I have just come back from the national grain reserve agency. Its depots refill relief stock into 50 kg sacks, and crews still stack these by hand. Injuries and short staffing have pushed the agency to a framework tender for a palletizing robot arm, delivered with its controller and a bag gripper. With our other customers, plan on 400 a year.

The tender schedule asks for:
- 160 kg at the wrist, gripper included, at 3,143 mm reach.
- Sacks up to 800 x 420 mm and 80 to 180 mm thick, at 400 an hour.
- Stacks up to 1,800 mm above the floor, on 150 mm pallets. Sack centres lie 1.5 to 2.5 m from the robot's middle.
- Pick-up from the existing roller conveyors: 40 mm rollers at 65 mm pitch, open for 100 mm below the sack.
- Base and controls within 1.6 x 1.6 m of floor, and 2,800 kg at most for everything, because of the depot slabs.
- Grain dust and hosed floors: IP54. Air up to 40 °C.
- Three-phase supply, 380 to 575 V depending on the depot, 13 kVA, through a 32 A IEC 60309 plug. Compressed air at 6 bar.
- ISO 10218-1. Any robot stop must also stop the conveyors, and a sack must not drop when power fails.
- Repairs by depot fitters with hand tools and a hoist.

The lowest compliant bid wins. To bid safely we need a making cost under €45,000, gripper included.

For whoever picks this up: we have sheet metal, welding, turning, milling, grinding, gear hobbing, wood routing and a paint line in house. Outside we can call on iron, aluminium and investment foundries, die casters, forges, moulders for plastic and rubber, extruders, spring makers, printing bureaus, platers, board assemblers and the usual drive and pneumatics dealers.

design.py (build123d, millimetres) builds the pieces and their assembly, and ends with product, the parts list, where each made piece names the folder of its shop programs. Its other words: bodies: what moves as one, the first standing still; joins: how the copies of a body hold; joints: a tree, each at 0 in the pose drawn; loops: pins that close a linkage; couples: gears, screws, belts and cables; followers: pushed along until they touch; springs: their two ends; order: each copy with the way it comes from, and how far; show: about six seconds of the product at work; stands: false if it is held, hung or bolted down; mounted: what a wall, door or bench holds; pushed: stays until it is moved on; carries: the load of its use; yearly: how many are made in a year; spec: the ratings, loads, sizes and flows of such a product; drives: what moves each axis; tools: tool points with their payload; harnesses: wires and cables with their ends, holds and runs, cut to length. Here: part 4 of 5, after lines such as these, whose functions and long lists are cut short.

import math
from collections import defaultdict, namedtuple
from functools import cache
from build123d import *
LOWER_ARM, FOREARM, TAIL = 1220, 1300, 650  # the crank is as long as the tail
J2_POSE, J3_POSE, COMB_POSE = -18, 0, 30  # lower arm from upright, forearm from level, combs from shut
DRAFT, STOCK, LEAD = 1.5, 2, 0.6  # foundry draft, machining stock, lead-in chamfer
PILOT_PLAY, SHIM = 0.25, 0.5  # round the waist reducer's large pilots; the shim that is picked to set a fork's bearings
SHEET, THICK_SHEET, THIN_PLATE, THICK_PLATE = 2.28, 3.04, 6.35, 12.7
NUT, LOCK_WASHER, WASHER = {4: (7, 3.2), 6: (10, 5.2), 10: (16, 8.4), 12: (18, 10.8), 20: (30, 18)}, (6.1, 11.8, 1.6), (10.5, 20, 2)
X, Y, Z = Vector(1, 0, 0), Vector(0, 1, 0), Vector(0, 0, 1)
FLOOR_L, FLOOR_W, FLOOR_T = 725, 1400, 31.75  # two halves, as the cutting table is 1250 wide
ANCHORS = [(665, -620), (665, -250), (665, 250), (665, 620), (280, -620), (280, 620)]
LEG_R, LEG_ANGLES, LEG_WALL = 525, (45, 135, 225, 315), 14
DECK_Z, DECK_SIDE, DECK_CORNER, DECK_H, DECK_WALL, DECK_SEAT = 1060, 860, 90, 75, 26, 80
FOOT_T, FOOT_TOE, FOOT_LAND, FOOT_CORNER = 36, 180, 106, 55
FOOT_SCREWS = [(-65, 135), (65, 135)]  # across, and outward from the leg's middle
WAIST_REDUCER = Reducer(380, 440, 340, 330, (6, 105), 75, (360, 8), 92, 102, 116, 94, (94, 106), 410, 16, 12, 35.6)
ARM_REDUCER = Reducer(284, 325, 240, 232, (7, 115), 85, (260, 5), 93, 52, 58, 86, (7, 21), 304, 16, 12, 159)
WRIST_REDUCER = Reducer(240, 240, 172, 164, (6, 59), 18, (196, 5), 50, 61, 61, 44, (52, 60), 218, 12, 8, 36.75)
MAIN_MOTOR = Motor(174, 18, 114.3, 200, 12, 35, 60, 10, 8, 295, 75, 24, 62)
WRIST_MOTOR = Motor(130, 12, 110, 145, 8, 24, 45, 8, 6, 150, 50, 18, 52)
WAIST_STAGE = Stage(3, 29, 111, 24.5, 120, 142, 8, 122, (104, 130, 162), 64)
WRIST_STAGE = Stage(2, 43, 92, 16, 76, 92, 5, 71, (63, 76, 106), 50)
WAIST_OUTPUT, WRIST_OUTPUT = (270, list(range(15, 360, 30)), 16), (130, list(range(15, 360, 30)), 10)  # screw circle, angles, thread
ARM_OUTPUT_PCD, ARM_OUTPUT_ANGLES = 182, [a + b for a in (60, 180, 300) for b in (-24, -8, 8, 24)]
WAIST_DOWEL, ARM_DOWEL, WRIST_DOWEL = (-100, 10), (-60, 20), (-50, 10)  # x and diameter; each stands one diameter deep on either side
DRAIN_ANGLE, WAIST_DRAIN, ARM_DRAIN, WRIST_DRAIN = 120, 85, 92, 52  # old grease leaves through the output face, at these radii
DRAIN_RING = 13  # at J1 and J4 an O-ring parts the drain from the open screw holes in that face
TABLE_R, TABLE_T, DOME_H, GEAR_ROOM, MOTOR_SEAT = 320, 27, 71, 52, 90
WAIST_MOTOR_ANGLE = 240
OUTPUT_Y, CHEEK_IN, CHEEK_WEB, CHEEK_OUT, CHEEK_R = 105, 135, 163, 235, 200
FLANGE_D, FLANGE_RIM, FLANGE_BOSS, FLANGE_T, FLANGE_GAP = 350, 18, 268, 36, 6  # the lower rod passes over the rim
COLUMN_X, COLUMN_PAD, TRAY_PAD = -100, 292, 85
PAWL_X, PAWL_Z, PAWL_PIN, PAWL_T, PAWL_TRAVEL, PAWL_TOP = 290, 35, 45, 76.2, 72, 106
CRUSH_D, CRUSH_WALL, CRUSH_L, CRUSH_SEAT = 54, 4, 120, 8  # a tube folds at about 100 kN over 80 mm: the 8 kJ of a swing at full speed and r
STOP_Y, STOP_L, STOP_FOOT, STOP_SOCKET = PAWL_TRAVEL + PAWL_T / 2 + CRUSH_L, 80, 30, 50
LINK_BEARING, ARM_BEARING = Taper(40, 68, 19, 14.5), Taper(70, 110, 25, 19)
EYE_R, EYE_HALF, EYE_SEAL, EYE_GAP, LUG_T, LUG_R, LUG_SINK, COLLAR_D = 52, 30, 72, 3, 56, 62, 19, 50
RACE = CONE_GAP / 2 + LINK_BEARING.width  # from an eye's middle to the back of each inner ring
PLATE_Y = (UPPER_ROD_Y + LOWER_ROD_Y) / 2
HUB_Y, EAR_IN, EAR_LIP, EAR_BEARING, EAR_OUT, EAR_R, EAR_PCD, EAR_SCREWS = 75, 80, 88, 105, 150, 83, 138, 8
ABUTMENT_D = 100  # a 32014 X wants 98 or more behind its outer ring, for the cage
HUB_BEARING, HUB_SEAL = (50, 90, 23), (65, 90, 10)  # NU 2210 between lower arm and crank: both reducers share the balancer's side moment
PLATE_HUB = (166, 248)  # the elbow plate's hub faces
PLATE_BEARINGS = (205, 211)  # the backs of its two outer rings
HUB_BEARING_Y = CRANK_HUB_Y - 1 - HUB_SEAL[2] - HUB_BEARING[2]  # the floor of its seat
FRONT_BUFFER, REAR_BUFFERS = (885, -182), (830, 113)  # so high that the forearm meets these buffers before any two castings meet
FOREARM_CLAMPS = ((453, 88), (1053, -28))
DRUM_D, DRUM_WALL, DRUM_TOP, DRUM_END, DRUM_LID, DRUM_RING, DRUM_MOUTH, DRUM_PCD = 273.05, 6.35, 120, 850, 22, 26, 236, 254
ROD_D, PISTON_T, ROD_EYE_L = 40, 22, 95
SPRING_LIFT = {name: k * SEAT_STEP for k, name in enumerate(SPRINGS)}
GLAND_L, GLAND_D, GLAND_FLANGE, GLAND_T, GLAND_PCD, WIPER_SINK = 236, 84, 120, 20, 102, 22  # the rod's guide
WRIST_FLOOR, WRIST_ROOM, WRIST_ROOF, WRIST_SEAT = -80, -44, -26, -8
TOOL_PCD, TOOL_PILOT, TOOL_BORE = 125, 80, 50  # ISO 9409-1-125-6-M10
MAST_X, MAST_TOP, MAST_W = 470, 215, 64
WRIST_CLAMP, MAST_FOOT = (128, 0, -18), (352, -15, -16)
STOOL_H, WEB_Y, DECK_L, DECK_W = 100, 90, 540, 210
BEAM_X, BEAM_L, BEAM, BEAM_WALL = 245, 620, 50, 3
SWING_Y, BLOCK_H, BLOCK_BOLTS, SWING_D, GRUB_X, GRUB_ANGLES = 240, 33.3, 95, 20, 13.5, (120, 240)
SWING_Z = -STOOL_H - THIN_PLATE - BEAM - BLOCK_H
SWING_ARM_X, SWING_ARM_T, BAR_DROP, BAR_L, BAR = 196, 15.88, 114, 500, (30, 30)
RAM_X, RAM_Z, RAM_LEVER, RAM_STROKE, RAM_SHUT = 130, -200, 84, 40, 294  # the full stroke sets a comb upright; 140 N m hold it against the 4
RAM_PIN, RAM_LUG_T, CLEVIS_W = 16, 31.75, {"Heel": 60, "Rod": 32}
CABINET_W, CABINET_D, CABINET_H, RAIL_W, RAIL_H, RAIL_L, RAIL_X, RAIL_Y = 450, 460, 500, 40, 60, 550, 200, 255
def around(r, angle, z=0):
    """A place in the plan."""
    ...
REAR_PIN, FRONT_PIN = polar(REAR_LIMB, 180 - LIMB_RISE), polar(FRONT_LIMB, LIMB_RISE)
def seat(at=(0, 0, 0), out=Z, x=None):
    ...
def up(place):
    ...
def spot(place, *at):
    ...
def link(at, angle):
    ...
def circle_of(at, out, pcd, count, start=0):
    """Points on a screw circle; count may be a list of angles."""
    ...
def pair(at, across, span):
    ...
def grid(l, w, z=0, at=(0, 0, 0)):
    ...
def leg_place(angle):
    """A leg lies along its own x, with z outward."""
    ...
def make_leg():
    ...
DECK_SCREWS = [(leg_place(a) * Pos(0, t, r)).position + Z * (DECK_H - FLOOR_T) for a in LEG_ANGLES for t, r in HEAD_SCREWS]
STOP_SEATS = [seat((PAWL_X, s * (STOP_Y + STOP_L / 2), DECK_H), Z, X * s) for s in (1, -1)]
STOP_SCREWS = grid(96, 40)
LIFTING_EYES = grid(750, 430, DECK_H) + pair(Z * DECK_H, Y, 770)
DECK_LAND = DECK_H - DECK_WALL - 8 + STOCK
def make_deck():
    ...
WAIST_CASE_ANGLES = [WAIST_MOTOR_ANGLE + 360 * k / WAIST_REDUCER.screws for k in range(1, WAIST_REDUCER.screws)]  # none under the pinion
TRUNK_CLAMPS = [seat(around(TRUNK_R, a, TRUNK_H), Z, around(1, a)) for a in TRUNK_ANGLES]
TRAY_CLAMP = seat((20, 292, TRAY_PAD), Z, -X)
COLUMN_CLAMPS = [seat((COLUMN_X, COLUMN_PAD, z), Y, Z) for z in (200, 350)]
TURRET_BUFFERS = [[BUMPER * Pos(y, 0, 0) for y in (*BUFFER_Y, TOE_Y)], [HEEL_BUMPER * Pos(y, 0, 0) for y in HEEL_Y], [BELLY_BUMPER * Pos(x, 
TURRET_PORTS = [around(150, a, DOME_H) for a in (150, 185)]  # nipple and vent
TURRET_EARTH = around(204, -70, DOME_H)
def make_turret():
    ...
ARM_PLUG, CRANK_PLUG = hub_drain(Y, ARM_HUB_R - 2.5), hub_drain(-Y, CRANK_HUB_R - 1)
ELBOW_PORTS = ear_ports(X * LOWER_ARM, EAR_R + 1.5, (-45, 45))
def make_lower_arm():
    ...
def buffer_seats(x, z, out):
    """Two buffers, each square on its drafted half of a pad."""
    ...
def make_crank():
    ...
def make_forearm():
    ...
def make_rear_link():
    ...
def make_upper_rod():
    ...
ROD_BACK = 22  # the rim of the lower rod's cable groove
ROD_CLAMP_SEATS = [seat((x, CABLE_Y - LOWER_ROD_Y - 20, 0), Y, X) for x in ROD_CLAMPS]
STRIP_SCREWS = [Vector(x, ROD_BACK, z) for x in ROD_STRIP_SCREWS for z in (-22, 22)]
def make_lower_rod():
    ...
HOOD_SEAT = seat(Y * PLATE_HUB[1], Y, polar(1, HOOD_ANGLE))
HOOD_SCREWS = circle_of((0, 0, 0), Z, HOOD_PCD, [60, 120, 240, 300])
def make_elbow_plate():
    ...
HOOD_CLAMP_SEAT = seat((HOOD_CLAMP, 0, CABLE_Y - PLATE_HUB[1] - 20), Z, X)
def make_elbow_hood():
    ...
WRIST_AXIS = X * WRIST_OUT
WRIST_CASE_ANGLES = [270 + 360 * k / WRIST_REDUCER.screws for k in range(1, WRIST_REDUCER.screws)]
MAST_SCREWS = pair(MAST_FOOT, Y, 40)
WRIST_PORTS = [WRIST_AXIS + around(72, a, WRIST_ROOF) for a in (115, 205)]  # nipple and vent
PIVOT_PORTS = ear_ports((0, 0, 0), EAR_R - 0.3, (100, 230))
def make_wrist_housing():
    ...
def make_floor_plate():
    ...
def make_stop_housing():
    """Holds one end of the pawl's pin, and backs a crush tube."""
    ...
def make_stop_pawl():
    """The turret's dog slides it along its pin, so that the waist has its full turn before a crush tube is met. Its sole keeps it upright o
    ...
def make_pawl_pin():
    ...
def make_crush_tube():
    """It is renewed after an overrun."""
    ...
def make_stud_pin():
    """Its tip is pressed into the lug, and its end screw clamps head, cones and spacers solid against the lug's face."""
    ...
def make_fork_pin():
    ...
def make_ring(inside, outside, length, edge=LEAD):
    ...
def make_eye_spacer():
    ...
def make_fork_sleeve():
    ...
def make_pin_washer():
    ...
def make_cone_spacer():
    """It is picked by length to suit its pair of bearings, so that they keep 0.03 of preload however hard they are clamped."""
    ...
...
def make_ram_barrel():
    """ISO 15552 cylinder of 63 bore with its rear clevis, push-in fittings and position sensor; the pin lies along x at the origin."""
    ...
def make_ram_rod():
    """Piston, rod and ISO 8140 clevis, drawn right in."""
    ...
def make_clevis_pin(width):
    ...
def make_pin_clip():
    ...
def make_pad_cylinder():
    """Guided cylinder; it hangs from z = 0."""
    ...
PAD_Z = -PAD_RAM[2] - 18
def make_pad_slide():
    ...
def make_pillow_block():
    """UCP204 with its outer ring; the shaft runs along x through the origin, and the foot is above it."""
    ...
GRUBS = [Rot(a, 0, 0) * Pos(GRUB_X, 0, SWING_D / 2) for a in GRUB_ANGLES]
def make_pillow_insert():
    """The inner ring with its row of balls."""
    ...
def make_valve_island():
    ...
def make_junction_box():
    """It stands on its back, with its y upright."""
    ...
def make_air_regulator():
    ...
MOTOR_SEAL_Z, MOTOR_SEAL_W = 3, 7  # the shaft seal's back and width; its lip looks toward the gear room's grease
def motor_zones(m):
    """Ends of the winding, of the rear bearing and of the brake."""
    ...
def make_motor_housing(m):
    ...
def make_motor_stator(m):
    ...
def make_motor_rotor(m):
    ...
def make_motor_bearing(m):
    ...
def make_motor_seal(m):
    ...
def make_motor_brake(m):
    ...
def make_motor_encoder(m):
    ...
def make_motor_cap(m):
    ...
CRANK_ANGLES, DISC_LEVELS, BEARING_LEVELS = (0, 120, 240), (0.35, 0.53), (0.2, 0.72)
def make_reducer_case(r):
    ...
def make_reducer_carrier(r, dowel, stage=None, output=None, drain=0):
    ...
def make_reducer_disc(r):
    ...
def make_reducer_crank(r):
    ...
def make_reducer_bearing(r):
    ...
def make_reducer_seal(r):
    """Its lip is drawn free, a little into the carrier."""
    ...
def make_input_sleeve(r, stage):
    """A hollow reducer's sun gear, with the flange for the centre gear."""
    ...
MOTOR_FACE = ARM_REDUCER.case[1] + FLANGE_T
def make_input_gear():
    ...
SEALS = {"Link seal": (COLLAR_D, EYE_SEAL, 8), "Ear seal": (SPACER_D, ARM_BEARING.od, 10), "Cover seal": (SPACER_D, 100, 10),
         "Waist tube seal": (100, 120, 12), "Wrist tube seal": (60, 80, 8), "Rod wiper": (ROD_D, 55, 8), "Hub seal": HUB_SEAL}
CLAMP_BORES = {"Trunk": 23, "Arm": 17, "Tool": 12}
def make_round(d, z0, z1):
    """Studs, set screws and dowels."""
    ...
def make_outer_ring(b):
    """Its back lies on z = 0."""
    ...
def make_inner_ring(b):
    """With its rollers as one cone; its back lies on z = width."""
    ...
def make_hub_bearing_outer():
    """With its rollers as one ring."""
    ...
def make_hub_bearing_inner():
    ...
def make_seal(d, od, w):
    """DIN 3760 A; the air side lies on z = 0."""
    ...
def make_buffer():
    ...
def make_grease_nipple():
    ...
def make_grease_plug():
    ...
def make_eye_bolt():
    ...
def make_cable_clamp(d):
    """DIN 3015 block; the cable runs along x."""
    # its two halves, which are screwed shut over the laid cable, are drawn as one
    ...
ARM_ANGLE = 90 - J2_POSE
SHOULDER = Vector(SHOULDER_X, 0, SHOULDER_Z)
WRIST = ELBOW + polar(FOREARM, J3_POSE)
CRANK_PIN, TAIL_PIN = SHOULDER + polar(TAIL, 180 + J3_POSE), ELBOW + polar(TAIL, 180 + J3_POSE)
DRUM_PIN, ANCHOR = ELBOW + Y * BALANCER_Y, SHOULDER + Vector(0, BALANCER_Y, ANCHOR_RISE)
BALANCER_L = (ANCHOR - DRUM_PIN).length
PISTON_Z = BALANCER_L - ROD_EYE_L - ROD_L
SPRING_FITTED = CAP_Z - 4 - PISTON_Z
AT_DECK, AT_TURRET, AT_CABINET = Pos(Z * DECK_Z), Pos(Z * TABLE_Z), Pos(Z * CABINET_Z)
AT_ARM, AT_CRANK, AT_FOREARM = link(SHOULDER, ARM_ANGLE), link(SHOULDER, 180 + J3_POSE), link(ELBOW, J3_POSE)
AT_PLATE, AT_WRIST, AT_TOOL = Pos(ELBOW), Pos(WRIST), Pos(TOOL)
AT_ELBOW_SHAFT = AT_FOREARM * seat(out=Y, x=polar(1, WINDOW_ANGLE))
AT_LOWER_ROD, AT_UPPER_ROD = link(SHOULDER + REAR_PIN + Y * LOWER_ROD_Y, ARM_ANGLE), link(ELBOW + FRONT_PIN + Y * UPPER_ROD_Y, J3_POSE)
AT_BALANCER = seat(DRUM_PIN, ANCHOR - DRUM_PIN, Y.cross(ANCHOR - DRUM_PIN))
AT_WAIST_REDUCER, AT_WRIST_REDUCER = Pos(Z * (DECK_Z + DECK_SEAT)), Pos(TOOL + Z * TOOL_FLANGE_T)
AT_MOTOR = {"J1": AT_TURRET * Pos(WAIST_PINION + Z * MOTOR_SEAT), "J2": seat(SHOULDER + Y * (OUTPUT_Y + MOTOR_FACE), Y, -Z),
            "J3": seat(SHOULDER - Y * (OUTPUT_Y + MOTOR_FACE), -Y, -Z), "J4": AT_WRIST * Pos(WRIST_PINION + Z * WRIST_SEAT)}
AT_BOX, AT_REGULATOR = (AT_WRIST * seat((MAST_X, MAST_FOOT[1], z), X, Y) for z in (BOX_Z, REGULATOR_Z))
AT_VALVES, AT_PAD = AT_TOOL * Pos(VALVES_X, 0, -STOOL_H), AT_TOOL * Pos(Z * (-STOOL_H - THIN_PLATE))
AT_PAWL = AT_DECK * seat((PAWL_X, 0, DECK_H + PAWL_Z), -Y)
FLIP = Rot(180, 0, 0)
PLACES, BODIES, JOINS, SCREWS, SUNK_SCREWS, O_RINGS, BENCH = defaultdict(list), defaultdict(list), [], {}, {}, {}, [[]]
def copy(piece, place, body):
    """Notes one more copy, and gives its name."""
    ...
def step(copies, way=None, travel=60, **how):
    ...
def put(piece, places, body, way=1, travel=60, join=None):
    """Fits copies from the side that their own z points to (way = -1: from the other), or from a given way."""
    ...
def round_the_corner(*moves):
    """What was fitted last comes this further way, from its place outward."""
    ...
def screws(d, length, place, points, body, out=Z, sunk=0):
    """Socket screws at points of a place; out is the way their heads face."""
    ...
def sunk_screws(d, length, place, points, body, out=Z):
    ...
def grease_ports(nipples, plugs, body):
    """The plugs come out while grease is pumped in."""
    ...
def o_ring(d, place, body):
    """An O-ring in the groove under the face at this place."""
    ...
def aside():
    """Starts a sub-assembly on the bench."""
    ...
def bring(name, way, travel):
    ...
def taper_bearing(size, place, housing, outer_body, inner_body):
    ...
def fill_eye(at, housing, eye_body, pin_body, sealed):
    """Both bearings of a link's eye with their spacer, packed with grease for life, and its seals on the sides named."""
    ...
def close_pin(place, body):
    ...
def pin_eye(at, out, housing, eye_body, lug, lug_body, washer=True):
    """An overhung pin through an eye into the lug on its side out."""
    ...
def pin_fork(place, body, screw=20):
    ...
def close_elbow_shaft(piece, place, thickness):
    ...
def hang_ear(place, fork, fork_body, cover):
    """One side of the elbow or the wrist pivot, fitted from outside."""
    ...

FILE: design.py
def reducer(size, r, case_place, carrier_place, case_body, carrier_body):
    return [copy(f"{size} reducer case", case_place, case_body), copy(f"{size} reducer seal", case_place * Pos(Z * r.case[0]), case_body),
            *(copy(f"{size} reducer bearing", case_place * Pos(Z * z * r.length), case_body) for z in BEARING_LEVELS),
            copy(f"{size} reducer carrier", carrier_place, carrier_body),
            *(copy(f"{size} reducer disc", carrier_place * Pos(Z * z * r.length) * Rot(0, 0, a), carrier_body) for z, a in zip(DISC_LEVELS, CRANK_ANGLES)),
            *(copy(f"{size} reducer crank", carrier_place * Pos(around(r.crank, a)), carrier_body) for a in CRANK_ANGLES)]


MOTORS = {}


def motor(axis, size, m, body, gear, key_angle=0):
    """A motor takes its O-ring and its gear on the bench, and is screwed to its seat."""
    place = AT_MOTOR[axis]
    shaft = place * Rot(0, 0, key_angle)
    aside()
    fixed = [copy(f"{size} motor {part}", place, body) for part in ("stator", "housing", "brake", "encoder", "cap")]
    MOTORS[axis] = [fixed[0], copy(f"{size} motor rotor", shaft, f"{axis} rotor"), fixed[1], fixed[4]]
    step([*fixed, MOTORS[axis][1], *(copy(f"{size} motor bearing", place * Pos(Z * z), body) for z in (6, motor_zones(m)[2])),
          copy(f"{size} motor seal", place * seat(Z * MOTOR_SEAL_Z, -Z), body)])
    o_ring(round(m.pilot) + 8, place * FLIP, body)
    gear(shaft, f"{axis} rotor")
    bring(f"{axis} motor", up(place), 160)
    screws(m.screw, 35 if m is MAIN_MOTOR else 30, place, circle_of(Z * m.flange, Z, m.pcd, 4, 45), body)


def pinion(size, stage, m, washer):
    def fit(shaft, body):
        put(f"{size} pinion", shaft * Pos(Z * (-SHOULDER_L - stage.hub)), body, -1)
        put(washer, shaft * FLIP * Pos(Z * (m.reach + 1)), body)
        screws(m.tap, 20, shaft * FLIP, [Z * (m.reach + 5)], body)
    return fit


def input_gear(shaft, body):
    put("Input gear", shaft * Pos(Z * -MOTOR_FACE), body, -1)
    screws(MAIN_MOTOR.tap, 100, shaft * FLIP, [Z * (MOTOR_FACE - ARM_REDUCER.gears[0])], body)


def hollow_reducer(size, r, stage, place, angle, case_body, carrier_body, input_body, length):
    """A hollow reducer with its centre gear, one tooth toward the pinion."""
    toward = place * Rot(0, 0, angle)
    step([*reducer(size, r, toward, place, case_body, carrier_body), copy(f"{size} reducer input", toward, input_body)])
    put(f"{size} gear", toward * Pos(Z * stage.seat), input_body)
    screws(stage.screw, length, toward, circle_of(Z * (stage.seat + stage.width - stage.screw - 0.5), Z, stage.pcd, 8), input_body)
    o_ring(r.pilot[0] + 6, place * Pos(Z * r.case[1]), case_body)
    for d in (r.output - 10, r.hollow + 10):
        o_ring(d, place * FLIP, carrier_body)


HOLDS, NAMED = {}, {}


def clamp(name, size, place, body, covered=False, nuts=0):
    HOLDS[name] = {"by": put(f"{size} clamp", place, body, travel=160 if body == "forearm" else 30), "at": spot(place, 0, 0, CLAMP_H / 2), "along": Plane(place).x_dir}
    if not covered:
        screws(6, 50, place, pair(Z * CLAMP_H, Y, 40), body)
    if nuts:
        put("Nut M6", [place * seat(p, -Z) for p in pair(Z * -nuts, Y, 40)], body, travel=40)


def cover(piece, place, clamps, body):
    put(piece, place * Rot(0, 0, -90), body, travel=110)
    for at in clamps:
        screws(6, 50, at, pair(Z * (CLAMP_H + SHEET), Y, 40), body)


def earth_stud(name):
    screws(6, 20, AT_CABINET * EARTHS[name], [Z * -SHEET], "base", -Z)
    NAMED[name] = put("Nut M6", AT_CABINET * EARTHS[name], "base")


def earth_nut(name, *further):
    """Over the earth wire's ring."""
    for piece, lift in (("Lock washer", 0), ("Nut M6", LOCK_WASHER[2])):
        put(piece, AT_CABINET * EARTHS[name] * Pos(Z * (NUT[6][1] + lift)), "base")
        round_the_corner(*further)


def fit_chassis():
    aside()
    put("Chassis", AT_CABINET, "base")
    for name in CHASSIS_UNITS:
        unit = UNITS[name]
        put(name, AT_CABINET * unit.seat, "base")
        sunk_screws(unit.thread, 20, AT_CABINET * unit.seat, grid(*unit.screws, -CHASSIS_T), "base", -Z)
    bring("chassis", X, 14)
    round_the_corner(Z * (SILL_H + 2), Y * 480)
    screws(5, 16, AT_CABINET, CHASSIS_SCREWS, "base")
    round_the_corner(Z * SILL_H, Y * 300)


def wall_under(name):
    return THICK_SHEET if abs(up(UNITS[name].seat).Z) > 0.5 else SHEET


def fit_inside(name):
    unit, wall = UNITS[name], wall_under(name)
    place = AT_CABINET * unit.seat
    inward = up(place) * (80 if up(place).Z < -0.5 else 70 if abs(up(place).X) > 0.5 else 5) + X * (18 if name == "Fan" else 0)
    if name == "Servo amplifier":
        aside()
        amplifier = put(name, place, "base")
        put("Socket gasket", AT_CABINET * FIELD_SEAT, "base", join=(amplifier, "glue"))
        bring("amplifier", inward, 1)
        round_the_corner(Y * 480)
    else:
        step([copy(name.partition("-")[0], place, "base")], path=[inward, Y * 480])
    if name == "Fan":
        wall += GUARD_T
        put("Fan guard", place * Pos(Z * -wall), "base", -1)
    screws(unit.thread, 16 if unit.thread + wall > 10 else 12, place, grid(*unit.screws, -wall), "base", -Z)


def fit_outside(name, *further):
    """A unit with a sealing face of its own, screwed on from inside."""
    unit, piece = UNITS[name], name.partition("-")[0]
    place = AT_CABINET * unit.seat
    step([copy(part, place, "base") for part in ((piece, f"{piece} mat") if "filter" in piece else (piece,))], up(place))
    screws(unit.thread, 12, place, grid(*unit.screws, -wall_under(name)), "base", -Z)
    if further:
        round_the_corner(up(place) * -40, *further)


def build_controller():
    aside()
    put("Cabinet floor", AT_CABINET, "base")
    put("Cabinet rail", [seat((x, 0, FLOOR_T + RAIL_H / 2), Z, Y) for x in (RAIL_X, -RAIL_X)], "base", -1, join=("Cabinet floor-1", "weld"))
    put("Clinch nut", [AT_CABINET * seat(p - Z * CHASSIS_Z, -Z) for p in CHASSIS_SCREWS], "base", join=("Cabinet floor-1", "press"))
    walls = []
    for wall, s in (("Switch wall", -1), ("Socket wall", 1)):
        aside()
        walls.append(put(wall, AT_CABINET * UPRIGHT, "base", join=("Cabinet floor-1", "weld")))
        put("Clinch nut", [AT_CABINET * seat(p - Y * SHEET, -Y) for p in DOOR_SCREWS if s * p.X > 0], "base", join=(walls[-1], "press"))
        bring(wall.lower(), Z, 60)
    put("Cabinet roof", AT_CABINET, "base", join=(walls[0], "weld"))
    JOINS.extend([[*walls, "weld"], ["Cabinet roof-1", walls[1], "weld"]])
    for place, name, edge in zip([AT_CABINET * sill for sill in SILLS], ("lower sill", "upper sill"), ("Cabinet floor-1", "Cabinet roof-1")):
        aside()
        sill = put("Door sill", place, "base", join=(edge, "weld"))
        put("Clinch nut", [place * Pos(p + Z * SHEET) for p in SILL_HOLES], "base", join=(sill, "press"))
        bring(name, Y, 40)
    for name in ("stud", "wall"):
        earth_stud(name)
    board = AT_CABINET * BOARD_SEAT
    put("Standoff", [board * Pos(p) for p in BOARD_HOLES], "base")
    screws(3, 6, board, [p - Z * SHEET for p in BOARD_HOLES], "base", -Z)
    step([copy("Stop board", board * Pos(Z * STANDOFF), "base")], path=[X * 40, Y * 250])
    screws(3, 6, board, [p + Z * (STANDOFF + BOARD_T) for p in BOARD_HOLES], "base")
    round_the_corner(X * 40, Y * 250)
    for name, place in zip(("left base", "right base"), CABINET_CLAMPS):
        clamp(name, "Trunk", AT_CABINET * place, "base", nuts=SHEET)
    for name in ("Air inlet", "Mains inlet"):
        fit_outside(name, Y * 480)
    for name in ("Fan", "Contactor-1", "Contactor-2", *CELL_SOCKETS, "Bus socket"):
        fit_inside(name)
    fit_outside("Fan filter", Y * 80, Vector(40, 0, -30), Y * 400)
    fit_outside("Braking resistor", Y * 480)
    for name in ("Main switch", "Servo amplifier"):
        fit_inside(name)
    fit_chassis()
    fit_inside("Battery box")
    for name in ("stud", "wall"):
        earth_nut(name, Y * 300)
    step([copy("Stop button", AT_CABINET * Pos(STOP_BUTTON), "base")], Z, 30)
    put("Stop contacts", AT_CABINET * Pos(STOP_BUTTON), "base", -1, 20)
    bring("controller", Z, 100)
    for s in (-1, 1):
        screws(8, 20, AT_CABINET, pair((0, s * RAIL_Y, BEAM_WALL - RAIL_H), X, 2 * RAIL_X), "base", sunk=RAIL_H)
        round_the_corner(Y * s * 300)

def build_pedestal():
    for turn in (0, 180):
        put("Floor plate", Rot(0, 0, turn), "base")
    anchors = [Rot(0, 0, turn) * Pos(x, y, 0) for turn in (0, 180) for x, y in ANCHORS]
    put("Anchor stud", anchors, "base", travel=80)  # set 170 deep in the concrete; only what stands above it is drawn
    put("Nut M20", [p * Pos(Z * FLOOR_T) for p in anchors], "base")
    build_controller()
    for angle in LEG_ANGLES:
        put("Leg", leg_place(angle), "base", Z)
        screws(20, 65, leg_place(angle), [(FOOT_T, t, r) for t, r in FOOT_SCREWS], "base", X)
    put("Deck", AT_DECK, "base")
    screws(16, 80, AT_DECK, [p - Z * 17 for p in DECK_SCREWS], "base")
    put("Eye bolt", [AT_DECK * Pos(p) for p in LIFTING_EYES], "base")
    aside()
    put("Pawl pin", AT_PAWL, "base")
    put("Stop pawl", AT_PAWL * Pos(Z * -PAWL_T / 2), "pawl", travel=340)
    for place, out in zip(STOP_SEATS, (Y, -Y)):
        tube = put("Crush tube", seat(AT_PAWL.position + out * (STOP_Y - CRUSH_L), out), "base", travel=200)
        put("Stop housing", AT_DECK * place, "base", out, join=(tube, "glue"))  # retaining compound
    bring("waist stop", Z, 60)
    screws(16, 55, AT_DECK, [spot(place, p + Z * STOP_FOOT) for place in STOP_SEATS for p in STOP_SCREWS], "base")


def build_waist():
    put("Waist tube", AT_WAIST_REDUCER, "base", join=("Deck-1", "press"))
    put("Dowel", AT_WAIST_REDUCER * Pos(WAIST_DOWEL[0], 0, -WAIST_DOWEL[1]), "base", join=("Deck-1", "press"))
    o_ring(DRAIN_RING, AT_WAIST_REDUCER * Pos(around(WAIST_DRAIN, DRAIN_ANGLE)), "base")
    grease_ports([], [AT_DECK * seat(around(WAIST_DRAIN, DRAIN_ANGLE, DECK_LAND), -Z)], "base")
    round_the_corner(Z * -200, X * 700)
    aside()
    put("Turret", AT_TURRET, "turret")
    put("Waist tube seal", AT_TURRET * seat(Z * (GEAR_ROOM + 12), -Z), "turret", travel=90, join=("Turret-1", "press"))
    aside()
    hollow_reducer("Waist", WAIST_REDUCER, WAIST_STAGE, AT_WAIST_REDUCER, WAIST_MOTOR_ANGLE, "turret", "base", "J1 gear", 30)
    bring("waist reducer", -Z, 120)
    screws(WAIST_REDUCER.screw, 50, AT_WAIST_REDUCER, circle_of(Z * WAIST_REDUCER.seat, Z, WAIST_REDUCER.pcd, WAIST_CASE_ANGLES), "turret", -Z)
    bring("turret", Z, 220)
    screws(WAIST_OUTPUT[2], 60, AT_DECK, circle_of(Z * (DECK_H - DECK_WALL - 8 + STOCK), Z, *WAIST_OUTPUT[:2]), "base", -Z)
    round_the_corner(Z * -200, X * 700)
    grease_ports(*([AT_TURRET * Pos(p)] for p in TURRET_PORTS), "turret")
    motor("J1", "Main", MAIN_MOTOR, "turret", pinion("Waist", WAIST_STAGE, MAIN_MOTOR, "Shaft washer"), WAIST_MOTOR_ANGLE)
    for name, place in zip(("left turret", "right turret"), TRUNK_CLAMPS):
        clamp(name, "Trunk", AT_TURRET * place, "turret")
    put("Lock washer", AT_TURRET * Pos(TURRET_EARTH), "turret", travel=20)
    screws(6, 10, AT_TURRET, [TURRET_EARTH + Z * LOCK_WASHER[2]], "turret")
    for places in TURRET_BUFFERS:
        put("Buffer", [AT_TURRET * place for place in places], "turret", travel=25)


def build_shoulder():
    aside()
    put("Lower arm", AT_ARM, "lower arm")
    grease_ports([AT_ARM * p for p in ELBOW_PORTS[0]], [AT_ARM * p for p in (*ELBOW_PORTS[1], ARM_PLUG)], "lower arm")
    put("Hub pin", AT_ARM * seat(out=-Y), "lower arm", join=("Lower arm-1", "press"))
    aside()
    put("Crank", AT_CRANK, "crank")
    grease_ports([], [AT_CRANK * CRANK_PLUG], "crank")
    floor = seat(SHOULDER + Y * HUB_BEARING_Y, Y)
    outer, inner = step([copy("Hub bearing outer", floor, "crank"), copy("Hub bearing inner", floor, "lower arm")], Y)
    JOINS.extend([[outer, "Crank-1", "press"], [inner, "Hub pin-1", "press"]])
    put("Hub seal", floor * seat(Z * (HUB_BEARING[2] + HUB_SEAL[2]), -Z), "crank", -1, 20, ("Crank-1", "press"))
    bring("crank", -Y, 60)
    for frame, out, body, hub in ((AT_ARM, Y, "lower arm", "Lower arm-1"), (AT_CRANK, -Y, "crank", "Crank-1")):
        put("Hub dowel", frame * seat(X * ARM_DOWEL[0] + out * (OUTPUT_Y - ARM_DOWEL[1]), out), body, join=(hub, "press"))
    bring("lower arm and crank", Z, 450)
    for axis, out, frame, body in (("J2", Y, AT_ARM, "lower arm"), ("J3", -Y, AT_CRANK, "crank")):
        case, carrier = seat(SHOULDER + out * OUTPUT_Y, out), frame * seat(out * OUTPUT_Y, out)
        aside()
        step(reducer("Arm", ARM_REDUCER, case * Rot(0, 0, 11.25), carrier, "turret", body))
        o_ring(ARM_REDUCER.output - 10, carrier * FLIP, body)
        o_ring(ARM_REDUCER.pilot[0] + 6, case * Pos(Z * ARM_REDUCER.case[1]), "turret")
        bring(f"{axis} reducer", out, 160)
        screws(16, 120, carrier, circle_of(Z * ARM_REDUCER.length, Z, ARM_OUTPUT_PCD, ARM_OUTPUT_ANGLES), body)
        flange = case * Pos(Z * ARM_REDUCER.case[1])
        put("Motor flange", flange, "turret")
        screws(ARM_REDUCER.screw, 60, flange, circle_of(Z * (FLANGE_RIM - ARM_REDUCER.screw), Z, ARM_REDUCER.pcd, ARM_REDUCER.screws, 11.25), "turret")
        grease_ports(*([flange * Pos(p)] for p in FLANGE_PORTS), "turret")
        motor(axis, "Main", MAIN_MOTOR, "turret", input_gear)
    for (x, z), out in ((FRONT_BUFFER, -Z), (REAR_BUFFERS, Z)):
        for place in buffer_seats(x, z, out):
            put("Buffer", AT_ARM * place, "lower arm", travel=25)


def build_elbow():
    put("Forearm", AT_FOREARM, "forearm", Z, 250)
    for k, (x, z) in enumerate(FOREARM_CLAMPS):
        clamp(f"forearm {k + 1}", "Arm", AT_FOREARM * seat((x, 0, z)), "forearm")
    put("Elbow shaft", AT_ELBOW_SHAFT, "forearm", travel=300, join=("Forearm-1", "press"))
    right, left = (AT_ARM * seat(X * LOWER_ARM, out) for out in (-Y, Y))
    for place, lid in ((right, "Trunnion"), (left, "Elbow cover")):
        put("Ear spacer", place, "forearm", travel=190)
        hang_ear(place, "Lower arm-1", "lower arm", lid)
    put("Cover seal", left * seat(Z * (EAR_OUT + COVER_T), -Z), "lower arm", -1, 100, ("Elbow cover-1", "press"))
    put("Plate spacer", left * Pos(Z * (EAR_BEARING + ARM_BEARING.width)), "forearm", travel=130)
    aside()
    put("Elbow plate", AT_PLATE, "elbow plate")
    for y, back, out in zip(PLATE_HUB, PLATE_BEARINGS, (-Y, Y)):
        taper_bearing("Arm", AT_PLATE * seat(Y * back, out), "Elbow plate-1", "elbow plate", "forearm")
        put("Ear seal", AT_PLATE * seat(Y * y, -out), "elbow plate", -1, 20, ("Elbow plate-1", "press"))
        if out == -Y:
            put("Plate cone spacer", AT_PLATE * seat(Y * back, Y), "forearm")
    bring("elbow plate", Y, 100)
    close_elbow_shaft("Shaft retainer", AT_ELBOW_SHAFT * Pos(Z * RETAINER_Y), RETAINER_T)
    aside()
    put("Rear link", link(CRANK_PIN, ARM_ANGLE), "rear link")
    for at, body in ((CRANK_PIN, "crank"), (TAIL_PIN, "forearm")):
        fill_eye(at, "Rear link-1", "rear link", body, (Y, -Y))
    bring("rear link", -X, 150)
    pin_fork(AT_CRANK * seat(X * TAIL, Y), "crank")
    put("Tail pin ring", AT_FOREARM * seat(X * -TAIL, Y), "forearm")
    pin_fork(AT_FOREARM * seat(X * -TAIL, Y), "forearm", 25)


def hang_rod(piece, frame, length, body, ends, way):
    """A levelling rod; ends: the side on which each lug lies, its piece and its body."""
    aside()
    housing = put(piece, frame, body)
    eyes = [(spot(frame, x, 0, 0), *end) for x, end in zip((0, length), ends)]
    for at, out, _, lug_body in eyes:
        fill_eye(at, housing, body, lug_body, [out])
        put("Eye spacer", seat(at + out * RACE, out), lug_body, travel=20)
    bring(body, way, 150)
    for at, out, *lug in eyes:
        pin_eye(at, out, housing, body, *lug)


def build_wrist():
    aside()
    put("Wrist housing", AT_WRIST, "wrist")
    put("Wrist tube seal", AT_WRIST * seat(WRIST_AXIS + Z * (WRIST_ROOM + 8), -Z), "wrist", join=("Wrist housing-1", "press"))
    aside()
    hollow_reducer("Wrist", WRIST_REDUCER, WRIST_STAGE, AT_WRIST_REDUCER, 270, "wrist", "tool", "J4 gear", 20)
    bring("wrist reducer", -Z, 80)
    screws(WRIST_REDUCER.screw, 60, AT_WRIST_REDUCER, circle_of(Z * WRIST_REDUCER.seat, Z, WRIST_REDUCER.pcd, WRIST_CASE_ANGLES), "wrist", -Z)
    aside()
    put("Tool flange", AT_TOOL, "tool")
    put("Wrist tube", AT_WRIST_REDUCER, "tool", join=("Tool flange-1", "press"))
    put("Dowel", AT_WRIST_REDUCER * Pos(WRIST_DOWEL[0], 0, -WRIST_DOWEL[1]), "tool", join=("Tool flange-1", "press"))
    o_ring(DRAIN_RING, AT_WRIST_REDUCER * Pos(around(WRIST_DRAIN, DRAIN_ANGLE)), "tool")
    grease_ports([], [AT_TOOL * TOOL_PLUG], "tool")
    bring("tool flange", -Z, 140)
    screws(WRIST_OUTPUT[2], 25, AT_TOOL, circle_of(Z * 11, Z, *WRIST_OUTPUT[:2]), "tool", -Z)
    grease_ports(*([AT_WRIST * p for p in (Pos(at), *ears)] for at, ears in zip(WRIST_PORTS, PIVOT_PORTS)), "wrist")
    motor("J4", "Wrist", WRIST_MOTOR, "wrist", pinion("Wrist", WRIST_STAGE, WRIST_MOTOR, "Wrist shaft washer"), 270)
    clamp("wrist", "Arm", AT_WRIST * seat(WRIST_CLAMP), "wrist")
    put("Service bracket", AT_WRIST, "wrist", travel=30)
    screws(8, 16, AT_WRIST, [p + Z * THICK_SHEET for p in MAST_SCREWS], "wrist")
    for piece, place in (("Junction box", AT_BOX), ("Air regulator", AT_REGULATOR)):
        put(piece, place, "wrist")
        screws(5, 12, place, pair(Z * -THICK_SHEET, X, 44), "wrist", -Z)
    clamp("mast", "Tool", AT_WRIST * seat((MAST_CLAMP_X, MAST_FOOT[1], MAST_TOP)), "wrist", nuts=THICK_SHEET)
    bring("wrist", X, 220)
    for out in (Y, -Y):
        put("Stub shaft", seat(WRIST, out), "forearm", travel=130, join=("Forearm-1", "press"))
        hang_ear(seat(WRIST, out), "Wrist housing-1", "wrist", "Wrist cap")


def build_balancer():
    down = up(AT_BALANCER)
    upper, lower = AT_BALANCER * Rot(0, -90, 0), AT_BALANCER * Pos(Z * BALANCER_L) * Rot(0, 90, 0)  # an eye's shank lies along its own x
    aside()
    put("Drum", AT_BALANCER, "drum")
    put("Drum head", AT_BALANCER, "drum", -1, join=("Drum-1", "weld"))  # MAG, all round
    put("Drum ring", AT_BALANCER, "drum", join=("Drum-1", "weld"))
    top = put("Balancer eye", upper, "drum", -down)
    screws(20, 60, AT_BALANCER, [Z * (DRUM_TOP + DRUM_LID - 20)], "drum")
    aside()
    piston = AT_BALANCER * Pos(Z * PISTON_Z)
    put("Balancer rod", piston, "balancer rod")
    put("Piston", piston, "balancer rod", -1)
    screws(20, 50, piston, [Z * -PISTON_T], "balancer rod", -Z)
    put("Spring guide", piston * Pos(Z * SPRING_LIFT["Inner spring"]), "balancer rod", travel=720, join=("Piston-1", "press"))
    bring("piston", down, 720)
    for spring, lift in SPRING_LIFT.items():
        put(spring, piston * Pos(Z * lift), "drum", travel=720)
    aside()
    put("Drum cap", AT_BALANCER, "drum")
    put("Spring guide", piston * seat(Z * (SPRING_FITTED - SPRING_LIFT["Inner spring"]), -Z), "drum", join=("Drum cap-1", "press"))
    bring("drum cap", down, 200)  # closed against the springs in a press
    screws(8, 40, AT_BALANCER, circle_of(Z * DRUM_END, Z, DRUM_PCD, 12), "drum")
    aside()
    guide = put("Rod guide", AT_BALANCER, "drum")
    for z, way in zip(BUSH_Z, (-1, 1)):
        put("Rod bush", AT_BALANCER * Pos(Z * z), "drum", way, 80, (guide, "press"))
    put("Rod wiper", AT_BALANCER * seat(Z * (DRUM_END - WIPER_SINK), -Z), "drum", -1, join=(guide, "press"))
    grease_ports([AT_BALANCER * GLAND_PORT], [AT_BALANCER * GLAND_PLUG], "drum")
    bring("rod guide", down, 300)
    screws(8, 30, AT_BALANCER, GLAND_SCREWS, "drum")
    put("Rod stud", AT_BALANCER * Pos(Z * (BALANCER_L - ROD_EYE_L + EYE_SOCKET + 29)), "balancer rod")
    foot = put("Balancer eye", lower, "balancer rod", down)  # torqued against the rod's flats, with the piston jacked out
    fill_eye(DRUM_PIN, top, "drum", "lower arm", [Y])
    fill_eye(ANCHOR, foot, "balancer rod", "turret", [Y])
    for eye, body in ((upper, "drum"), (lower, "balancer rod")):
        grease_ports([eye * EYE_PORT], [], body)
    put("Eye spacer", seat(ANCHOR + Y * RACE, Y), "turret", travel=20)
    bring("balancer", -Y, 150)  # jacked out to the distance of its pins
    pin_eye(ANCHOR, Y, foot, "balancer rod", "Turret-1", "turret", washer=False)
    close_pin(seat(DRUM_PIN - Y * RACE, -Y), "lower arm")
    screws(12, 16, AT_BALANCER, JACK_HOLES, "drum", -Z)  # the plugs, once the jacking screws are out
    put("Pivot cap", seat(DRUM_PIN - Y * EYE_HALF, -Y), "drum", travel=15, join=(top, "press"))


def fit_cable_way():
    clamp("tray", "Arm", AT_TURRET * TRAY_CLAMP, "turret", True)
    for k in range(2):
        clamp(f"column {k + 1}", "Arm", AT_TURRET * COLUMN_CLAMPS[k], "turret", True)
        clamp(f"rod {k + 1}", "Arm", AT_LOWER_ROD * ROD_CLAMP_SEATS[k], "lower rod", True)
    hood = AT_PLATE * HOOD_SEAT
    put("Elbow hood", hood, "elbow plate")
    screws(6, 20, hood, [p + Z * 8 for p in HOOD_SCREWS], "elbow plate")
    clamp("hood", "Arm", hood * HOOD_CLAMP_SEAT, "elbow plate")


def fit_covers():
    cover("Cable tray", AT_TURRET * TRAY_CLAMP, [AT_TURRET * TRAY_CLAMP], "turret")
    cover("Column cover", AT_TURRET * seat((COLUMN_X, COLUMN_PAD, 0), Y, Z), [AT_TURRET * p for p in COLUMN_CLAMPS], "turret")
    put("Groove strip", AT_LOWER_ROD * seat((LOWER_ARM / 2, ROD_BACK, 0), Y), "lower rod")
    screws(5, 12, AT_LOWER_ROD, [p + Y * SHEET for p in STRIP_SCREWS], "lower rod", Y)
    for place, turn in zip(ROD_CLAMP_SEATS, (0, 180)):
        cover("Rod cover", AT_LOWER_ROD * place * Rot(0, 0, turn), [AT_LOWER_ROD * place], "lower rod")
    aside()
    put("Cabinet door", AT_CABINET * UPRIGHT, "base")
    earth_stud("door")
    earth_nut("door")
    put("Door gasket", AT_CABINET * seat((0, DOOR_Y, CABINET_H / 2), -Y), "base", join=("Cabinet door-1", "glue"))
    for name in DOOR_FILTERS:
        fit_outside(name)
    put("Door hood", AT_CABINET * UPRIGHT, "base", Y)
    screws(4, 12, AT_CABINET, [p + Y * 2 * SHEET for p in DOOR_HOOD_SCREWS], "base", Y)
    put("Nut M4", [AT_CABINET * seat(p, -Y) for p in DOOR_HOOD_SCREWS], "base", travel=15)
    bring("door", Y, 10)
    round_the_corner(Z * 12, Y * 60)
    screws(5, 12, AT_CABINET, [p + Y * (GASKET_GAP + SHEET) for p in SEAL_SCREWS], "base", Y)


COMBS = {}


def pin_clevis(end, place, body):
    pin = put(f"{end} pin", place, body, travel=CLEVIS_W[end] + 8)
    put("Pin clip", place * Pos(Z * (-CLEVIS_W[end] / 2 - 1.48)), body, -Plane(place).x_dir, 20, (pin, "snap"))


def build_gripper():
    aside()
    put("Gripper deck", AT_PAD, "tool")
    weld = ("Gripper deck-1", "weld")  # MAG fillets
    put("End beam", [AT_PAD * seat((x, 0, -BEAM / 2), Z, Y) for x in (BEAM_X, -BEAM_X)], "tool", -1, join=weld)
    put("Gripper web", [AT_TOOL * seat((0, y + THIN_PLATE / 2, -STOOL_H), -Y) for y in (WEB_Y, -WEB_Y)], "tool", Z, join=weld)
    put("Mount plate", AT_TOOL * Pos(Z * -THICK_PLATE), "tool", join=("Gripper web-1", "weld"))
    JOINS.append(["Mount plate-1", "Gripper web-2", "weld"])
    for name, turn in (("near", 0), ("far", 180)):
        half = AT_TOOL * Rot(0, 0, turn)
        swing = Pos(0, -SWING_Y, SWING_Z) * Rot(-COMB_POSE, 0, 0)
        pin = spot(swing, RAM_X, 0, -RAM_LEVER)
        heel = Vector(RAM_X, pin.Y + math.sqrt((RAM_SHUT + RAM_STROKE) ** 2 - (RAM_Z - pin.Z) ** 2), RAM_Z)  # the cylinder is right out
        COMBS[name] = (half * swing, seat(spot(half, heel), spot(half, pin) - spot(half, heel), X))
        put("Ram lug", seat(spot(half, heel) - X * RAM_LUG_T / 2, X, Y), "tool", -Z, join=weld)
    step([copy("Pad cylinder", AT_PAD, "tool"), copy("Pad slide", AT_PAD, "pad")], -Z, 60)
    screws(6, 16, AT_PAD, grid(*PAD_SCREWS, THIN_PLATE), "tool")
    put("Valve island", AT_VALVES, "tool")
    screws(5, 16, AT_VALVES, pair((-25, 0, 10), Y, VALVE_SCREWS), "tool")
    clamp("gripper", "Tool", AT_TOOL * Pos(TOOL_CLAMP_X, 0, -STOOL_H), "tool")
    for name, (swing, ram) in COMBS.items():
        body, along = f"{name} comb", Plane(swing).x_dir
        step([copy("Ram barrel", ram, f"{name} barrel"), copy("Ram rod", ram * Pos(Z * RAM_STROKE), f"{name} ram")], -Z, 120)
        pin_clevis("Heel", ram * seat(out=along), f"{name} barrel")
        aside()
        shaft = put("Swing shaft", swing, body)
        arms = [put("Swing arm", swing * seat(X * (x - SWING_ARM_T / 2), X, Y), body, along * math.copysign(1, x), 140, (shaft, "weld")) for x in (RAM_X, SWING_ARM_X, -SWING_ARM_X)]
        bar = put("Comb bar", swing * Pos(Z * BAR_Z), body, -1)
        JOINS.extend([bar, arm, "weld"] for arm in arms)
        put("Tine", [swing * Pos(X * x) for x in TINE_X], body, -1)
        put("Nut M12", [swing * Pos(x, 0, -BAR_DROP) for x in TINE_X], body, travel=20)
        put("Tine pin", [swing * seat((x, -BAR[0] / 2, BAR_Z), Y) for x in TINE_X], body, -1, join=(bar, "press"))
        blocks = [seat(swing.position + way * BEAM_X, Z, way) for way in (X, -X)]
        for place in blocks:
            step([copy("Pillow block", place, "tool"), copy("Pillow insert", place, body)], Plane(place).x_dir)
            for grub in GRUBS:
                put("Set screw", place * grub * Pos(Z * 6), body, travel=5)
                round_the_corner(Plane(place).x_dir * 40)
        bring(body, along.cross(Z), 150)
        for place in blocks:
            screws(10, 30, place, pair(Z * (BLOCK_H + BEAM_WALL), Y, BLOCK_BOLTS), "tool", sunk=BEAM)
            for piece, under in (("Washer", 14), ("Nut M10", 14 + WASHER[2])):
                put(piece, [place * seat(p, -Z) for p in pair(Z * (BLOCK_H - under), Y, BLOCK_BOLTS)], "tool", travel=20)
        pin_clevis("Rod", ram * seat(Z * (RAM_SHUT + RAM_STROKE), -along), f"{name} ram")
    put("Bag pad", AT_PAD * Pos(Z * PAD_Z) * Rot(0, 0, 90), "pad", -1)
    screws(6, 12, AT_PAD, grid(*PAD_SCREWS, PAD_Z - THICK_SHEET), "pad", -Z)
    put("Centring ring", AT_TOOL, "tool")
    put("Dowel", AT_TOOL * Pos(TOOL_PCD / 2, 0, -11), "tool", join=("Mount plate-1", "press"))
    bring("gripper", -Z, 60)
    screws(10, 30, AT_TOOL, [p - Z * THICK_PLATE for p in TOOL_SCREWS], "tool", -Z)
    round_the_corner(X * -420)


build_pedestal()
build_waist()
build_shoulder()
build_elbow()
hang_rod("Lower rod", AT_LOWER_ROD, LOWER_ARM, "lower rod", ((-Y, "Turret-1", "turret"), (-Y, "Elbow plate-1", "elbow plate")), Y)
build_wrist()
hang_rod("Upper rod", AT_UPPER_ROD, FOREARM, "upper rod", ((Y, "Elbow plate-1", "elbow plate"), (-Y, "Wrist housing-1", "wrist")), Z)
put("Pivot cap", AT_PLATE * seat(FRONT_PIN + Y * (PLATE_Y + LUG_T / 2), Y), "elbow plate", travel=15, join=("Elbow plate-1", "press"))
build_balancer()
fit_cable_way()
build_gripper()
fit_covers()


def placed(piece, shape):
    return [place * shape for place in PLACES[piece]]


if __name__ == "__main__":
    assembly = Compound(children=[
        *placed("Floor plate", make_floor_plate()),  # Floor plate
        *placed("Anchor stud", make_round(20, 0, 60)),  # Anchor stud
        *placed("Cabinet floor", make_cabinet_floor()),  # Cabinet floor
        *placed("Cabinet rail", make_cabinet_rail()),  # Cabinet rail
        *placed("Switch wall", make_switch_wall()),  # Switch wall
        *placed("Clinch nut", make_clinch_nut()),  # Clinch nut
        *placed("Socket wall", make_socket_wall()),  # Socket wall
        *placed("Cabinet roof", make_cabinet_roof()),  # Cabinet roof
        *placed("Standoff", make_standoff()),  # Standoff
        *placed("Stop board", make_stop_board()),  # Stop board
        *placed("Trunk clamp", make_cable_clamp(CLAMP_BORES["Trunk"])),  # Trunk clamp
        *placed("Air inlet", make_unit("Air inlet")),  # Air inlet
        *placed("Fan", make_unit("Fan")),  # Fan
        *placed("Fan guard", make_fan_guard()),  # Fan guard
        *placed("Contactor", make_unit("Contactor-1")),  # Contactor
        *placed("Mains inlet", make_unit("Mains inlet")),  # Mains inlet
        *placed("Cell socket", make_unit("Cell socket-1")),  # Cell socket
        *placed("Main switch", make_unit("Main switch")),  # Main switch
        *placed("Servo amplifier", make_unit("Servo amplifier")),  # Servo amplifier
        *placed("Chassis", make_chassis()),  # Chassis
        *placed("Transformer", make_unit("Transformer")),  # Transformer
        *placed("Control unit", make_unit("Control unit")),  # Control unit
        *placed("Power supply", make_unit("Power supply")),  # Power supply
        *placed("Battery box", make_unit("Battery box")),  # Battery box
        *placed("Lock washer", make_ring(*LOCK_WASHER, 0)),  # Lock washer
        *placed("Stop button", make_stop_button()),  # Stop button
        *placed("Stop contacts", make_stop_contacts()),  # Stop contacts
        *placed("Leg", make_leg()),  # Leg
        *placed("Deck", make_deck()),  # Deck
        *placed("Eye bolt", make_eye_bolt()),  # Eye bolt
        *placed("Stop housing", make_stop_housing()),  # Stop housing
        *placed("Stop pawl", make_stop_pawl()),  # Stop pawl
        *placed("Pawl pin", make_pawl_pin()),  # Pawl pin
        *placed("Crush tube", make_crush_tube()),  # Crush tube
        *placed("Waist tube", make_waist_tube()),  # Waist tube
        *placed("Turret", make_turret()),  # Turret
        *placed("Waist tube seal", make_seal(*SEALS["Waist tube seal"])),  # Waist tube seal
        *placed("Waist reducer case", make_reducer_case(WAIST_REDUCER)),  # Waist reducer case
        *placed("Waist reducer seal", make_reducer_seal(WAIST_REDUCER)),  # Waist reducer seal
        *placed("Waist reducer bearing", make_reducer_bearing(WAIST_REDUCER)),  # Waist reducer bearing
        *placed("Waist reducer carrier", make_reducer_carrier(WAIST_REDUCER, WAIST_DOWEL, WAIST_STAGE, WAIST_OUTPUT, WAIST_DRAIN)),  # Waist reducer carrier
        *placed("Waist reducer disc", make_reducer_disc(WAIST_REDUCER)),  # Waist reducer disc
        *placed("Waist reducer crank", make_reducer_crank(WAIST_REDUCER)),  # Waist reducer crank
        *placed("Waist reducer input", make_input_sleeve(WAIST_REDUCER, WAIST_STAGE)),  # Waist reducer input
        *placed("Waist gear", make_waist_gear()),  # Waist gear
        *placed("Grease nipple", make_grease_nipple()),  # Grease nipple
        *placed("Grease plug", make_grease_plug()),  # Grease plug
        *placed("Main motor stator", make_motor_stator(MAIN_MOTOR)),  # Main motor stator
        *placed("Main motor housing", make_motor_housing(MAIN_MOTOR)),  # Main motor housing
        *placed("Main motor brake", make_motor_brake(MAIN_MOTOR)),  # Main motor brake
        *placed("Main motor encoder", make_motor_encoder(MAIN_MOTOR)),  # Main motor encoder
        *placed("Main motor cap", make_motor_cap(MAIN_MOTOR)),  # Main motor cap
        *placed("Main motor rotor", make_motor_rotor(MAIN_MOTOR)),  # Main motor rotor
        *placed("Main motor bearing", make_motor_bearing(MAIN_MOTOR)),  # Main motor bearing
        *placed("Main motor seal", make_motor_seal(MAIN_MOTOR)),  # Main motor seal
        *placed("Waist pinion", make_waist_pinion()),  # Waist pinion
        *placed("Shaft washer", make_shaft_washer()),  # Shaft washer
        *placed("Buffer", make_buffer()),  # Buffer
        *placed("Crank", make_crank()),  # Crank
        *placed("Lower arm", make_lower_arm()),  # Lower arm
        *placed("Hub pin", make_hub_pin()),  # Hub pin
        *placed("Hub bearing outer", make_hub_bearing_outer()),  # Hub bearing outer
        *placed("Hub bearing inner", make_hub_bearing_inner()),  # Hub bearing inner
        *placed("Hub seal", make_seal(*SEALS["Hub seal"])),  # Hub seal
        *placed("Hub dowel", make_round(20, 0, 40)),  # Hub dowel
        *placed("Arm reducer case", make_reducer_case(ARM_REDUCER)),  # Arm reducer case
        *placed("Arm reducer seal", make_reducer_seal(ARM_REDUCER)),  # Arm reducer seal
        *placed("Arm reducer bearing", make_reducer_bearing(ARM_REDUCER)),  # Arm reducer bearing
        *placed("Arm reducer carrier", make_reducer_carrier(ARM_REDUCER, ARM_DOWEL)),  # Arm reducer carrier
        *placed("Arm reducer disc", make_reducer_disc(ARM_REDUCER)),  # Arm reducer disc
        *placed("Arm reducer crank", make_reducer_crank(ARM_REDUCER)),  # Arm reducer crank
        *placed("Motor flange", make_motor_flange()),  # Motor flange
        *placed("Input gear", make_input_gear()),  # Input gear
        *placed("Forearm", make_forearm()),  # Forearm
        *placed("Arm clamp", make_cable_clamp(CLAMP_BORES["Arm"])),  # Arm clamp
        *placed("Stub shaft", make_stub_shaft()),  # Stub shaft
        *placed("Ear spacer", make_ear_spacer()),  # Ear spacer
        *placed("Tail pin ring", make_tail_pin_ring()),  # Tail pin ring
        *placed("Ear seal", make_seal(*SEALS["Ear seal"])),  # Ear seal
        *placed("Arm bearing cup", make_outer_ring(ARM_BEARING)),  # Arm bearing cup
        *placed("Arm bearing cone", make_inner_ring(ARM_BEARING)),  # Arm bearing cone

        *placed("Bearing shim", make_ring(ABUTMENT_D, SPIGOT_D, SHIM, 0)),  # Bearing shim
        *placed("Trunnion", make_trunnion()),  # Trunnion
        *placed("Elbow shaft", make_elbow_shaft()),  # Elbow shaft
        *placed("Elbow cover", make_elbow_cover()),  # Elbow cover
        *placed("Cover seal", make_seal(*SEALS["Cover seal"])),  # Cover seal
        *placed("Plate spacer", make_plate_spacer()),  # Plate spacer
        *placed("Plate cone spacer", make_plate_cone_spacer()),  # Plate cone spacer
        *placed("Elbow plate", make_elbow_plate()),  # Elbow plate
        *placed("Shaft retainer", make_shaft_retainer()),  # Shaft retainer
        *placed("Shaft end plate", make_shaft_end_plate()),  # Shaft end plate
        *placed("Rear link", make_rear_link()),  # Rear link
        *placed("Link bearing cup", make_outer_ring(LINK_BEARING)),  # Link bearing cup
        *placed("Link bearing cone", make_inner_ring(LINK_BEARING)),  # Link bearing cone
        *placed("Cone spacer", make_cone_spacer()),  # Cone spacer
        *placed("Link seal", make_seal(*SEALS["Link seal"])),  # Link seal
        *placed("Fork pin", make_fork_pin()),  # Fork pin
        *placed("Fork sleeve", make_fork_sleeve()),  # Fork sleeve
        *placed("Pin washer", make_pin_washer()),  # Pin washer
        *placed("Lower rod", make_lower_rod()),  # Lower rod
        *placed("Eye spacer", make_eye_spacer()),  # Eye spacer
        *placed("Stud pin", make_stud_pin()),  # Stud pin
        *placed("Pivot cap", make_pivot_cap()),  # Pivot cap
        *placed("Wrist housing", make_wrist_housing()),  # Wrist housing
        *placed("Wrist tube seal", make_seal(*SEALS["Wrist tube seal"])),  # Wrist tube seal
        *placed("Wrist reducer case", make_reducer_case(WRIST_REDUCER)),  # Wrist reducer case
        *placed("Wrist reducer seal", make_reducer_seal(WRIST_REDUCER)),  # Wrist reducer seal
        *placed("Wrist reducer bearing", make_reducer_bearing(WRIST_REDUCER)),  # Wrist reducer bearing
        *placed("Wrist reducer carrier", make_reducer_carrier(WRIST_REDUCER, WRIST_DOWEL, WRIST_STAGE, WRIST_OUTPUT, WRIST_DRAIN)),  # Wrist reducer carrier
        *placed("Wrist reducer disc", make_reducer_disc(WRIST_REDUCER)),  # Wrist reducer disc
        *placed("Wrist reducer crank", make_reducer_crank(WRIST_REDUCER)),  # Wrist reducer crank
        *placed("Wrist reducer input", make_input_sleeve(WRIST_REDUCER, WRIST_STAGE)),  # Wrist reducer input
        *placed("Wrist gear", make_wrist_gear()),  # Wrist gear
        *placed("Tool flange", make_tool_flange()),  # Tool flange
        *placed("Wrist tube", make_wrist_tube()),  # Wrist tube
        *placed("Wrist motor stator", make_motor_stator(WRIST_MOTOR)),  # Wrist motor stator
        *placed("Wrist motor housing", make_motor_housing(WRIST_MOTOR)),  # Wrist motor housing
        *placed("Wrist motor brake", make_motor_brake(WRIST_MOTOR)),  # Wrist motor brake
        *placed("Wrist motor encoder", make_motor_encoder(WRIST_MOTOR)),  # Wrist motor encoder
        *placed("Wrist motor cap", make_motor_cap(WRIST_MOTOR)),  # Wrist motor cap
        *placed("Wrist motor rotor", make_motor_rotor(WRIST_MOTOR)),  # Wrist motor rotor
        *placed("Wrist motor bearing", make_motor_bearing(WRIST_MOTOR)),  # Wrist motor bearing
        *placed("Wrist motor seal", make_motor_seal(WRIST_MOTOR)),  # Wrist motor seal
        *placed("Wrist pinion", make_wrist_pinion()),  # Wrist pinion
        *placed("Wrist shaft washer", make_wrist_shaft_washer()),  # Wrist shaft washer
        *placed("Service bracket", make_service_bracket()),  # Service bracket
        *placed("Junction box", make_junction_box()),  # Junction box
        *placed("Air regulator", make_air_regulator()),  # Air regulator
        *placed("Tool clamp", make_cable_clamp(CLAMP_BORES["Tool"])),  # Tool clamp
        *placed("Wrist cap", make_wrist_cap()),  # Wrist cap
        *placed("Upper rod", make_upper_rod()),  # Upper rod
        *placed("Drum", make_drum()),  # Drum
        *placed("Drum head", make_drum_head()),  # Drum head
        *placed("Drum ring", make_drum_ring()),  # Drum ring
        *placed("Balancer eye", make_balancer_eye()),  # Balancer eye
        *placed("Balancer rod", make_balancer_rod()),  # Balancer rod
        *placed("Piston", make_piston()),  # Piston
        *placed("Spring guide", make_spring_guide()),  # Spring guide
        *placed("Outer spring", make_outer_spring()),  # Outer spring
        *placed("Middle spring", make_middle_spring()),  # Middle spring
        *placed("Inner spring", make_inner_spring()),  # Inner spring
        *placed("Drum cap", make_drum_cap()),  # Drum cap
        *placed("Rod guide", make_rod_guide()),  # Rod guide
        *placed("Rod bush", make_rod_bush()),  # Rod bush
        *placed("Rod wiper", make_seal(*SEALS["Rod wiper"])),  # Rod wiper
        *placed("Rod stud", make_round(20, -60, 0)),  # Rod stud
        *placed("Elbow hood", make_elbow_hood()),  # Elbow hood
        *placed("Gripper deck", make_gripper_deck()),  # Gripper deck
        *placed("End beam", make_end_beam()),  # End beam
        *placed("Gripper web", make_gripper_web()),  # Gripper web
        *placed("Mount plate", make_mount_plate()),  # Mount plate
        *placed("Ram lug", make_ram_lug()),  # Ram lug
        *placed("Pad cylinder", make_pad_cylinder()),  # Pad cylinder
        *placed("Pad slide", make_pad_slide()),  # Pad slide
        *placed("Valve island", make_valve_island()),  # Valve island
        *placed("Ram barrel", make_ram_barrel()),  # Ram barrel
        *placed("Ram rod", make_ram_rod()),  # Ram rod
        *placed("Heel pin", make_clevis_pin(CLEVIS_W["Heel"])),  # Heel pin
        *placed("Pin clip", make_pin_clip()),  # Pin clip
        *placed("Swing shaft", make_swing_shaft()),  # Swing shaft
        *placed("Swing arm", make_swing_arm()),  # Swing arm
        *placed("Comb bar", make_comb_bar()),  # Comb bar
        *placed("Tine", make_tine()),  # Tine
        *placed("Tine pin", make_round(TINE_PIN, 0, BAR[0])),  # Tine pin
        *placed("Pillow block", make_pillow_block()),  # Pillow block
        *placed("Pillow insert", make_pillow_insert()),  # Pillow insert
        *placed("Set screw", make_round(6, -6, 0)),  # Set screw
        *placed("Washer", make_ring(*WASHER, 0)),  # Washer
        *placed("Rod pin", make_clevis_pin(CLEVIS_W["Rod"])),  # Rod pin
        *placed("Bag pad", make_bag_pad()),  # Bag pad
        *placed("Centring ring", make_centring_ring()),  # Centring ring
        *placed("Dowel", make_round(10, 0, 20)),  # Dowel
        *placed("Cable tray", make_cable_tray()),  # Cable tray
        *placed("Column cover", make_column_cover()),  # Column cover
        *placed("Groove strip", make_groove_strip()),  # Groove strip
        *placed("Rod cover", make_rod_cover()),  # Rod cover
        *placed("Cabinet door", make_cabinet_door()),  # Cabinet door
        *placed("Door hood", make_door_hood()),  # Door hood
        *placed("Fan filter", make_filter("Fan filter")),  # Fan filter
        *placed("Fan filter mat", make_filter_mat("Fan filter")),  # Fan filter mat
        *placed("Hood filter", make_filter("Hood filter")),  # Hood filter
        *placed("Hood filter mat", make_filter_mat("Hood filter")),  # Hood filter mat
        *placed("Door filter", make_filter("Door filter-1")),  # Door filter
        *placed("Door filter mat", make_filter_mat("Door filter-1")),  # Door filter mat
        *placed("Door sill", make_door_sill()),  # Door sill
        *placed("Door gasket", make_door_gasket()),  # Door gasket
        *placed("Socket gasket", make_gasket(*SOCKET_FIELD, 10)),  # Socket gasket
